**Background**
Diagnostic and research laboratories run immunoassays in clear, flat-bottomed 96-well plates. Proteins bind to the well surface, unbound liquid is rinsed away, and a reader shines light vertically through each well. Plates are filled by multichannel pipette, sealed with tape, emptied upside down and discarded after one test. We need such a plate for 5,000,000 a year. It is a cheap consumable, so cost matters greatly.

**Goals**
- Each well takes a 350 µL fill without wetting the tape.
- Every well seals separately under one sheet of tape.
- Optical surfaces stay off the bench and off other plates in a stack.
- The plate's orientation shows at a glance, and a matching lid fits only one way round.
- One end has a writing area of at least 45 x 9 mm.
- Empty mass is at most 45 g.

**Constraints**
- ANSI/SLAS 1 to 4. Footprint 127.76 x 85.48 ±0.25 mm, corners R3.18 ±1.6. Height 14.35 ±0.25.
- Flange 2.41 ±0.38 high and at least 1.27 wide; local interruptions may rise to 6.85.
- Eight rows of twelve wells at 9 mm pitch. A1 is 14.38 and 11.24 mm from the outer edges, each well within 0.35 mm of position.
- Loose lids reach 6.5 mm down over a body of 122.5 to 124.5 x 80.5 to 82.3 mm.
- Plates stack on their own kind with at most 0.6 mm of play a side, and accept standard tops up to 124.5 x 82.3 mm.
- A flat 111 x 75 mm heat block or centrifuge support must reach the wells' undersides, which sit at least 1 mm above the base.
- Withstands a 15 N grip across the middle of the long sides and 20 N of tape pressing, even by one thumb.
- Water-based samples and buffers, -20 to 60 °C. No solvents, no autoclaving.

The maker is a laboratory-ware firm with moulding, extrusion, thermoforming, film converting, printing, welding and assembly. It also uses outside toolmakers, machinists, resin suppliers and treatment plants.

**Design reasoning**

**What the wells and the machines ask for**

Each well is a vessel, a binding surface and a window. The outside is a locating block for readers, washers and grippers. The standards fix the footprint, height and well grid, so my freedom lies in the wells' shape, the structure between them and the way plates stack.

Three loads matter: a 15 N squeeze across the long sides, 20 N on the sealing faces, and the same 20 N under one thumb in the middle. The plate's own weight is small: 0.040 kg x 9.81 = 0.39 N.

**One piece, not strips in a frame**

Twelve strips of eight wells in a frame would let a user take part of a plate. They would also mean 13 pieces to mould and fit, 65 million a year, and the play between strip and frame would eat into the 0.35 mm allowed on well position. Nobody asks for part plates, so this is one moulding.

The material is medical polystyrene. It is clear, binds protein, suits water-based samples and covers -20 to 60 °C. Polypropylene would stand an autoclave, which isn't needed, but it is hazy in the light path.

**Free-hanging cups**

Boring round wells in a solid block gives a stiff plate. But each 9 x 9 mm cell then holds about 619 mm³ of plastic, so 96 cells weigh 96 x 0.619 cm³ x 1.05 = 62 g before any skirt. That breaks the 45 g limit, and the thick corners between wells would sink and cool slowly.

Square wells with shared 0.8 mm walls are light. However, 100 µL in an 8.2 mm square stands only 1.5 mm deep, against 3.2 mm in the round well I choose, and the shorter light path gives a weaker reading. Neighbours would also share one narrow sealing land.

So each well is a separate round cup hanging from a 1.3 mm deck. The bore is 7.0 mm near the top and 6.2 mm at the floor, 11.4 mm deep, and holds about 393 µL to the brim. A 350 µL fill stops about 1.1 mm below the rim. Taking 0.5 mm off the bore would leave about 336 µL, which is too little. Adding 0.5 mm with the same walls would cut the tool steel between cups from 0.7 to 0.2 mm just below the fillets under the deck.

The cup wall runs from 0.7 mm under the deck to 0.8 mm at the floor. A short 20° lead-in guides the tip, and a 0.2 mm radius at the floor lets the well drain.

**A rim for every well**

Tape on a flat deck would have no defined sealing line. Each mouth therefore has its own ring, 0.4 mm above the deck, with a land 0.47 mm wide. All 96 lie at 14.4 mm. The total land is about 1,100 mm², so 20 N spread over it is only 0.02 MPa. Bending of the deck governs, not crushing of the rims.

**Windows clear of the bench and the stack**

The floors are flat and 1.1 mm thick. Their undersides sit at 14.4 - 11.4 - 1.1 = 1.9 mm above the bench.

In a stack, the deck below enters a recess inside the flange and stops on a ledge 1.11 mm up. The windows then clear the rims below by 1.9 - 1.11 - 0.4 = 0.39 mm. A 12 mm deep well would make that a 0.21 mm clash, so the stack limits the depth.

Fourteen small lugs inside the flange leave 124.6 x 82.4 mm, enough by drawing for the largest standard top. On its own kind the play is about 0.55 mm a side in length and 0.45 mm in width. With the plates centred, the ledge overlaps the flat of the deck below by at most about 0.5 mm, which that play can use up at one end. The feet of eight ribs therefore stand at the ledge's level and reach further in.

The rib feet on the long sides step up to 1.9 mm inside 111.5 x 75.5 mm, so a flat support can reach the cups.

**Skirt, grip and direction**

The skirt is 1.3 mm thick and hollow behind. Its body measures 123.5 x 81.5 mm at the deck and suits the lid.

A gripper could press on the 2.41 mm flange alone, about 12.1 mm below the middle of the deck. I raise the flange to 6.7 mm over a 21 mm length on each long side. A grip at the bar's mid-height is then 10.0 mm below the deck's middle, and the moment at 15 N falls from 182 to 150 N·mm. A 2 mm haunch inside each bar's upper ends spreads the load. The ribs, 0.9 mm thick at the deck, tie skirt to deck and stop 1.2 mm or more short of the cups, root fillets aside.

Two corners along row H are cut by about 8 mm each way, down to a shelf at 6.3 mm. They show the direction and key a lid. The lid's edge stops at 7.9 mm, above both shelves and grip bars.

The right end carries a writing field 53 mm wide and about 10 mm high. It leans 3° so that a matt etch can leave the tool. Three small blind sockets also sit in the deck; the two at the right end join the end ribs.

**Moulding five million**

Thermoforming is cheap, but drawing sheet into cups deeper than they are wide thins the floors, which are the windows. Injection moulding controls both faces of each floor.

Four cavities at an estimated 11 s a shot need 5,000,000 / 4 x 11 / 3,600 = 3,800 press hours a year, which one press can give.

The tool opens straight, parted at the foot of the flange. Polished pins form the bores with 2.1° of draft a side and are under two diameters long, which limits their bending. The cups have 1.3° outside, the skirt 1° and the ribs 0.5°.

A hot tip feeds the middle of the deck, equally far from columns 1 and 12. Its mark sits in a dimple 0.3 mm deep, with a swelling below that keeps the wall. Ejection acts on the flange and deck margins, away from the windows.

**From press to bag**

There are no bought parts beyond resin and packaging, and nothing is joined. Plates are taken out, cooled flat, inspected, stacked and bagged. High-binding grades can be irradiated in the pack by an outside plant.

**Check against the brief**

- Footprint, corners and height: met by drawing at 127.76 x 85.48, R3.18 and 14.4 mm. The ±0.25 mm on length allows only ±0.2% variation in shrinkage, so moulded plates must be measured.
- Flange: met, 2.41 mm high, at least 1.5 mm wide beside the writing field, bars 6.7 mm.
- Well grid: exact by drawing; position to be tested on moulded plates.
- Fill: met on a level, still plate, 350 µL in a 393 µL well.
- Separate sealing: one rim per well; to be tested with tape.
- Lid and direction: met. The body is at most 123.9 x 81.7 mm where the lid reaches, against 124.5 x 82.3 mm allowed.
- Stacking: met by drawing on its own kind, with about 0.55 mm of play a side and 0.39 mm under the windows. The largest standard top has only 0.05 mm a side, and 0.2% more shrinkage would take 0.25 mm off the length between the lugs and jam it. That fit stays open: the lug steel must be corrected from first shots, the gap held between 124.5 x 82.3 mm and the 124.7 x 82.7 mm that 0.6 mm of play allows, and the fit tested on moulded plates.
- Support and bench clearance: met, 111.5 x 75.5 mm of room and 1.9 mm.
- Writing area: size met, 53 x about 10 mm against 45 x 9 mm; the etch has yet to be specified and tried with a pen.
- Mass: met. About 38 cm³ x 1.05 = 40 g.
- Grip: to be tested. I estimate 10 MPa and 1.0 mm of closing at 15 N, against cracking at about 35 MPa.
- Tape pressing: to be tested. I estimate 18 MPa and 0.9 mm of sag under a thumb, which leaves 1.0 mm below the windows on a bench. On a stack, with 0.39 mm free, they would touch the plate below, so the instructions must say to tape each plate off the stack.
- Temperature and liquids: suited to polystyrene; to be tested.
- Cost: not costed. One piece and one moulding step help, but resin, press time, tool and packing must be priced before release.

Three other weak spots remain. The 1.1 mm floor is fed through a thinner wall, so its flatness must be proved on first shots. The gate needs a valve pin that shuts inside the dimple: a pip left up to 14.5 mm would stand 0.1 mm over the rims and lift the tape. And the cups hang from the deck, so a full plate spun without a support could crack at an estimated 230 x g. Centrifuge users must fit one.

design.py (build123d, millimetres) builds the pieces and their assembly, and ends with product, the parts list, where each made piece names the folder of its shop programs. Its other words: order: each copy with the way it comes from, and how far; carries: the load of its use; yearly: how many are made in a year; spec: the ratings, loads, sizes and flows of such a product.

FILE: design.py
"""Clear flat-bottom 96-well immunoplate: one polystyrene moulding."""
from math import radians, sqrt, tan

from build123d import *


# Flange: ANSI/SLAS 1 footprint, ANSI/SLAS 3 short flange with interruptions
LENGTH, WIDTH, CORNER_R = 127.76, 85.48, 3.18
FLANGE_H = 2.41
PINCH_L, PINCH_H, PINCH_R = 21, 6.7, 0.6
PINCH_INSIDE_R = 2                  # haunch that spreads a grip

# Skirt and deck
HEIGHT = 14.4                       # ANSI/SLAS 2, over the well rims
BODY_L, BODY_W, BODY_R = 124, 82, 1
DECK_Z = 14
KEY, SHELF_Z = 8.5, 6.3             # two cut corners along row H key a lid and show which way A1 lies
PANEL_W, PANEL_H, PANEL_DRAFT = 53, 13, 3   # writing field on the right wall, drafted for a matt etch that is not drawn
EDGE_R = 0.3                        # edges, inside corners and rib roots
WALL = 1.3                          # deck, skirt and flange
INSIDE_R = 0.6                      # corners inside the skirt
DRAFT = 1
SLOPE = tan(radians(DRAFT))
UNDER_DECK = DECK_Z - WALL
RECESS_H = FLANGE_H - WALL          # the deck of the plate below stops here
DIMPLE_D, DIMPLE_DEPTH = 3, 0.3     # sinks the gate mark between the four middle wells

# Wells: ANSI/SLAS 4; the centred grid puts A1 14.38 and 11.24 from the edges
COLUMNS, ROWS, PITCH = 12, 8, 9
MOUTH_D, FLOOR_D, WELL_DEPTH = 7, 6.2, 11.4
LEAD_IN, LEAD_IN_ANGLE = 0.5, 20    # guides a tip into the mouth
RIM_D, RIM_ROOT_D = 8.3, 8.4        # land for sealing tape
CUP_ROOT_D, CUP_FOOT_D = 8.3, 7.8
CUP_R, COLLAR_D = 0.25, 8.9         # blend under the deck
FLOOR_T = 1.1
FLOOR_R = 0.2                       # lets the well drain
FLOOR_Z = HEIGHT - WELL_DEPTH
CUP_Z = FLOOR_Z - FLOOR_T

# Ribs behind the skirt, three pitches either side of the middle; in a stack they stand on the deck below
RIB_AT, RIB_T, RIB_DRAFT = 3 * PITCH, 0.9, 0.5
SIDE_RIB_L, END_RIB_L = 5.6, 4      # from the middle of the wall, clear of the cups
SUPPORT_L, SUPPORT_W, SUPPORT_LEAD_IN = 111.5, 75.5, 30     # room for a 111 x 75 heat block or centrifuge support

# Three tapered blind sockets in the deck
SOCKET_X, SOCKET_Z = 56.5, 5.5
SOCKET_ROOT_D, SOCKET_FOOT_D, SOCKET_MOUTH_R = 4.2, 3, 1
SOCKET_WALL = 0.6

# Lugs inside the flange guide the plate in a stack
LUG_R, LUG_X = 6, 5 * PITCH
RECESS_L, RECESS_W, RECESS_R = 124.6, 82.4, 1.2     # between the lugs: takes the largest SBS top, 124.5 x 82.3
LUG_LEAD_IN = 5                     # degrees


def flange_form(inset):
    """Flange and pinch bars as a solid; inset by the wall, it is their hollow."""
    with BuildPart() as form:
        with BuildSketch():
            RectangleRounded(LENGTH - 2 * inset, WIDTH - 2 * inset, RECESS_R if inset else CORNER_R)
        extrude(amount=FLANGE_H - inset, taper=DRAFT)
        with BuildSketch():
            Rectangle(PINCH_L - 2 * inset, WIDTH - 2 * inset)
        extrude(amount=PINCH_H - inset, taper=DRAFT)
        for level, radius in ((-1, PINCH_INSIDE_R if inset else PINCH_R), (0, PINCH_R)):
            bar_ends = form.edges().filter_by(Axis.Y).filter_by_position(Axis.X, -PINCH_L, PINCH_L)
            fillet(bar_ends.group_by(Axis.Z)[level], radius)
        fillet(form.edges().filter_by(Axis.X).group_by(Axis.Z)[-1], EDGE_R)
    return form.part


def frame_form(inset=0):
    """Body on its flange as a solid; inset by the wall, it is their hollow."""
    with BuildPart() as form:
        with BuildSketch():
            RectangleRounded(BODY_L - 2 * inset, BODY_W - 2 * inset, INSIDE_R if inset else BODY_R)
        extrude(amount=DECK_Z - inset, taper=DRAFT)

        # Cut corners, each ending on a shelf
        shelf = Plane.XY.offset(SHELF_Z - inset)
        key_side = KEY * sqrt(2) + 2 * inset
        with BuildSketch(shelf):
            with Locations((-BODY_L / 2, -BODY_W / 2), (BODY_L / 2, -BODY_W / 2)):
                Rectangle(key_side, key_side, rotation=45)
        extrude(amount=DECK_Z, mode=Mode.SUBTRACT)
        key_faces = form.faces().filter_by(Plane.XY, reverse=True).group_by(Axis.Z)[-1]
        draft(key_faces, shelf, DRAFT)
        fillet(form.edges().group_by(Axis.Z)[-1], EDGE_R)

        # Writing field: it leans more than the wall, and runs out into it under the deck's edge
        top = PANEL_H - inset
        with BuildSketch(Plane.XY.offset(top)):
            Rectangle(BODY_L / 2 - inset - top * SLOPE, PANEL_W - 2 * inset, align=(Align.MIN, Align.CENTER))
        extrude(amount=-top, taper=-PANEL_DRAFT)

        add(flange_form(inset))
        fillet(form.edges(Select.NEW), EDGE_R)
    return form.part


def make_plate():
    with BuildPart() as cup:
        with BuildSketch(Plane.XZ) as section:
            Polygon((0, CUP_Z), (CUP_FOOT_D / 2, CUP_Z), (CUP_ROOT_D / 2, UNDER_DECK),
                    (COLLAR_D / 2, UNDER_DECK), (COLLAR_D / 2, DECK_Z),
                    (RIM_ROOT_D / 2, DECK_Z), (RIM_D / 2, HEIGHT), (0, HEIGHT), align=None)
            fillet(section.vertices().sort_by_distance((CUP_ROOT_D / 2, UNDER_DECK))[0], CUP_R)
        revolve(axis=Axis.Z)

    with BuildPart() as bore:
        with BuildSketch(Plane.XZ) as section:
            Polygon((0, FLOOR_Z), (FLOOR_D / 2, FLOOR_Z), (MOUTH_D / 2, HEIGHT - LEAD_IN),
                    (MOUTH_D / 2 + LEAD_IN * tan(radians(LEAD_IN_ANGLE)), HEIGHT), (0, HEIGHT), align=None)
            fillet(section.vertices().group_by(Axis.Y)[0].sort_by(Axis.X)[-1], FLOOR_R)
        revolve(axis=Axis.Z)

    with BuildPart() as plate:
        add(frame_form())
        add(frame_form(WALL), mode=Mode.SUBTRACT)

        # Ribs, from the deck down to the flange's ledge; their feet step up where a support goes in
        with BuildSketch(Plane.XY.offset(UNDER_DECK + EDGE_R)):
            with GridLocations(2 * RIB_AT, BODY_W - WALL - SIDE_RIB_L, 2, 2):
                SlotOverall(SIDE_RIB_L, RIB_T, rotation=90)
            with GridLocations(BODY_L - WALL - END_RIB_L, 2 * RIB_AT, 2, 2):
                SlotOverall(END_RIB_L, RIB_T)
        extrude(amount=RECESS_H - UNDER_DECK - EDGE_R, taper=RIB_DRAFT)
        roots = plate.edges(Select.NEW).filter_by(lambda edge: edge.center().Z > FLANGE_H)
        fillet(roots, EDGE_R)
        with BuildSketch(Plane.XY.offset(CUP_Z)):
            Rectangle(SUPPORT_L, SUPPORT_W)
        extrude(amount=-CUP_Z, taper=-SUPPORT_LEAD_IN, mode=Mode.SUBTRACT)

        # Stacking lugs, hanging from the ledge
        with BuildSketch(Plane.XY.offset(RECESS_H)):
            with Locations([(x, side * (RECESS_W / 2 + LUG_R))
                            for x in (-LUG_X, -RIB_AT, RIB_AT, LUG_X) for side in (-1, 1)]):
                Circle(LUG_R)
            with GridLocations(RECESS_L + 2 * LUG_R, RIB_AT, 2, 3):
                Circle(LUG_R)
            Rectangle(LENGTH - WALL, WIDTH - WALL, mode=Mode.INTERSECT)
        extrude(amount=-RECESS_H, taper=LUG_LEAD_IN)

        # Sockets
        base = (Align.CENTER, Align.CENTER, Align.MIN)
        with Locations((-SOCKET_X, 0, SOCKET_Z), (SOCKET_X, -RIB_AT, SOCKET_Z), (SOCKET_X, RIB_AT, SOCKET_Z)):
            Cone(SOCKET_FOOT_D / 2, SOCKET_ROOT_D / 2, UNDER_DECK - SOCKET_Z, align=base)
            with Locations((0, 0, SOCKET_WALL)):
                Cone(SOCKET_FOOT_D / 2 - SOCKET_WALL, SOCKET_ROOT_D / 2 - SOCKET_WALL,
                     DECK_Z - SOCKET_Z - SOCKET_WALL, align=base, mode=Mode.SUBTRACT)
        fillet(plate.edges(Select.LAST).group_by(Axis.Z)[-1], SOCKET_MOUTH_R)

        # Gate dimple, with a swelling under it that keeps the wall
        for face_z, mode in ((UNDER_DECK, Mode.ADD), (DECK_Z, Mode.SUBTRACT)):
            with Locations((0, 0, face_z - DIMPLE_DEPTH)):
                Cone(DIMPLE_D / 2 - DIMPLE_DEPTH, DIMPLE_D / 2, DIMPLE_DEPTH, align=base, mode=mode)

        # Wells
        with GridLocations(PITCH, PITCH, COLUMNS, ROWS):
            add(cup.part)
            add(bore.part, mode=Mode.SUBTRACT)
    return plate.part


if __name__ == "__main__":
    plate = make_plate()
    assembly = Compound(children=[
        Location((0, 0, 0)) * plate,  # Plate-1
    ])

PINCH_AT = [0, -WIDTH / 2, PINCH_H / 2]
A1_X, A1_Y = -(COLUMNS - 1) * PITCH / 2, (ROWS - 1) * PITCH / 2
LAND_R = RIM_D / 2 - 0.2            # from a well's axis to the land of its rim

product = {
    "name": "Clear flat-bottom 96-well immunoplate",
    "yearly": 5000000,
    # High-binding grades are irradiated after packing; this plate is left as moulded
    "pieces": {"Plate": {"folder": "plate", "material": "PS medical", "finish": "clear"}},
    "order": [{"put": ["Plate-1"]}],
    "carries": [{"on": ["Plate-1"], "newtons": 20}],  # sealing tape pressed on
    "spec": {
        "size": [LENGTH, WIDTH, HEIGHT],
        "grams": 40,
        "mates": [["Plate-1", "SBS plate"], ["Plate-1", "SBS top"], ["Plate-1", "wells 96"]],
        "wetted": ["Plate-1"],
        "meets": ["water"],
        "range_c": [-20, 60],
        "loads": [{"on": "Plate-1", "newtons": 15, "way": [0, 1, 0], "at": PINCH_AT}],  # a robot's grip
        "acts": [
            {"act": "plate grip", "mate": "gripper", "from": 0, "to": 1, "grip": "Plate-1", "at": PINCH_AT,
             "by": ["stiffness of pinch bars, ribs and deck"],
             "curve": [[0, 0], [1, 15]], "source": "worked"},
            {"act": "lift", "mate": "bench", "from": 0, "to": 50, "grip": "Plate-1", "at": PINCH_AT,
             "by": ["weight"],
             "curve": [[0, 0.39], [50, 0.39]], "source": "worked"},
            # In the next three the plate is held, and the hand moves a lid or tape that is sold apart
            {"act": "plate lid", "mate": "SBS lid", "from": 0, "to": 6.5, "hold": "Plate-1",
             "at": [PITCH / 2, -A1_Y - LAND_R, HEIGHT], "by": ["weight of the lid"],
             "curve": [[0, 0.2], [6.5, 0.2]], "source": "usual values, estimated"},
            {"act": "seal press", "mate": "sealing tape", "from": 0, "to": 0.9, "hold": "Plate-1",
             "at": [PITCH / 2 - LAND_R, PITCH / 2, HEIGHT], "by": ["adhesive", "stiffness of the deck"],
             "curve": [[0, 0], [0.9, 20]], "source": "worked"},
            {"act": "seal peel", "mate": "sealing tape", "from": 0, "to": BODY_L, "hold": "Plate-1",
             "at": [A1_X - LAND_R, A1_Y, HEIGHT], "by": ["adhesive"],
             "curve": [[0, 0], [8, 10], [16, 7], [115, 7], [BODY_L, 0]], "source": "usual values, estimated"},
            {"act": "flick empty", "mate": "sink", "from": 0, "to": 300, "grip": "Plate-1", "at": PINCH_AT,
             "by": ["inertia of plate and liquid"],
             "curve": [[0, 0.7], [100, 1.5], [260, 0.7], [285, 3], [300, 0.39]], "source": "usual values, estimated"},
            {"act": "plate in nest", "mate": "SBS nest", "from": 0, "to": 10, "grip": "Plate-1", "at": PINCH_AT,
             "by": ["friction of the carrier's spring on the flange"],
             "curve": [[0, -0.39], [7, -0.39], [8, 4], [9, 2], [10, 2]], "source": "usual values, estimated"},
        ],
    },
}
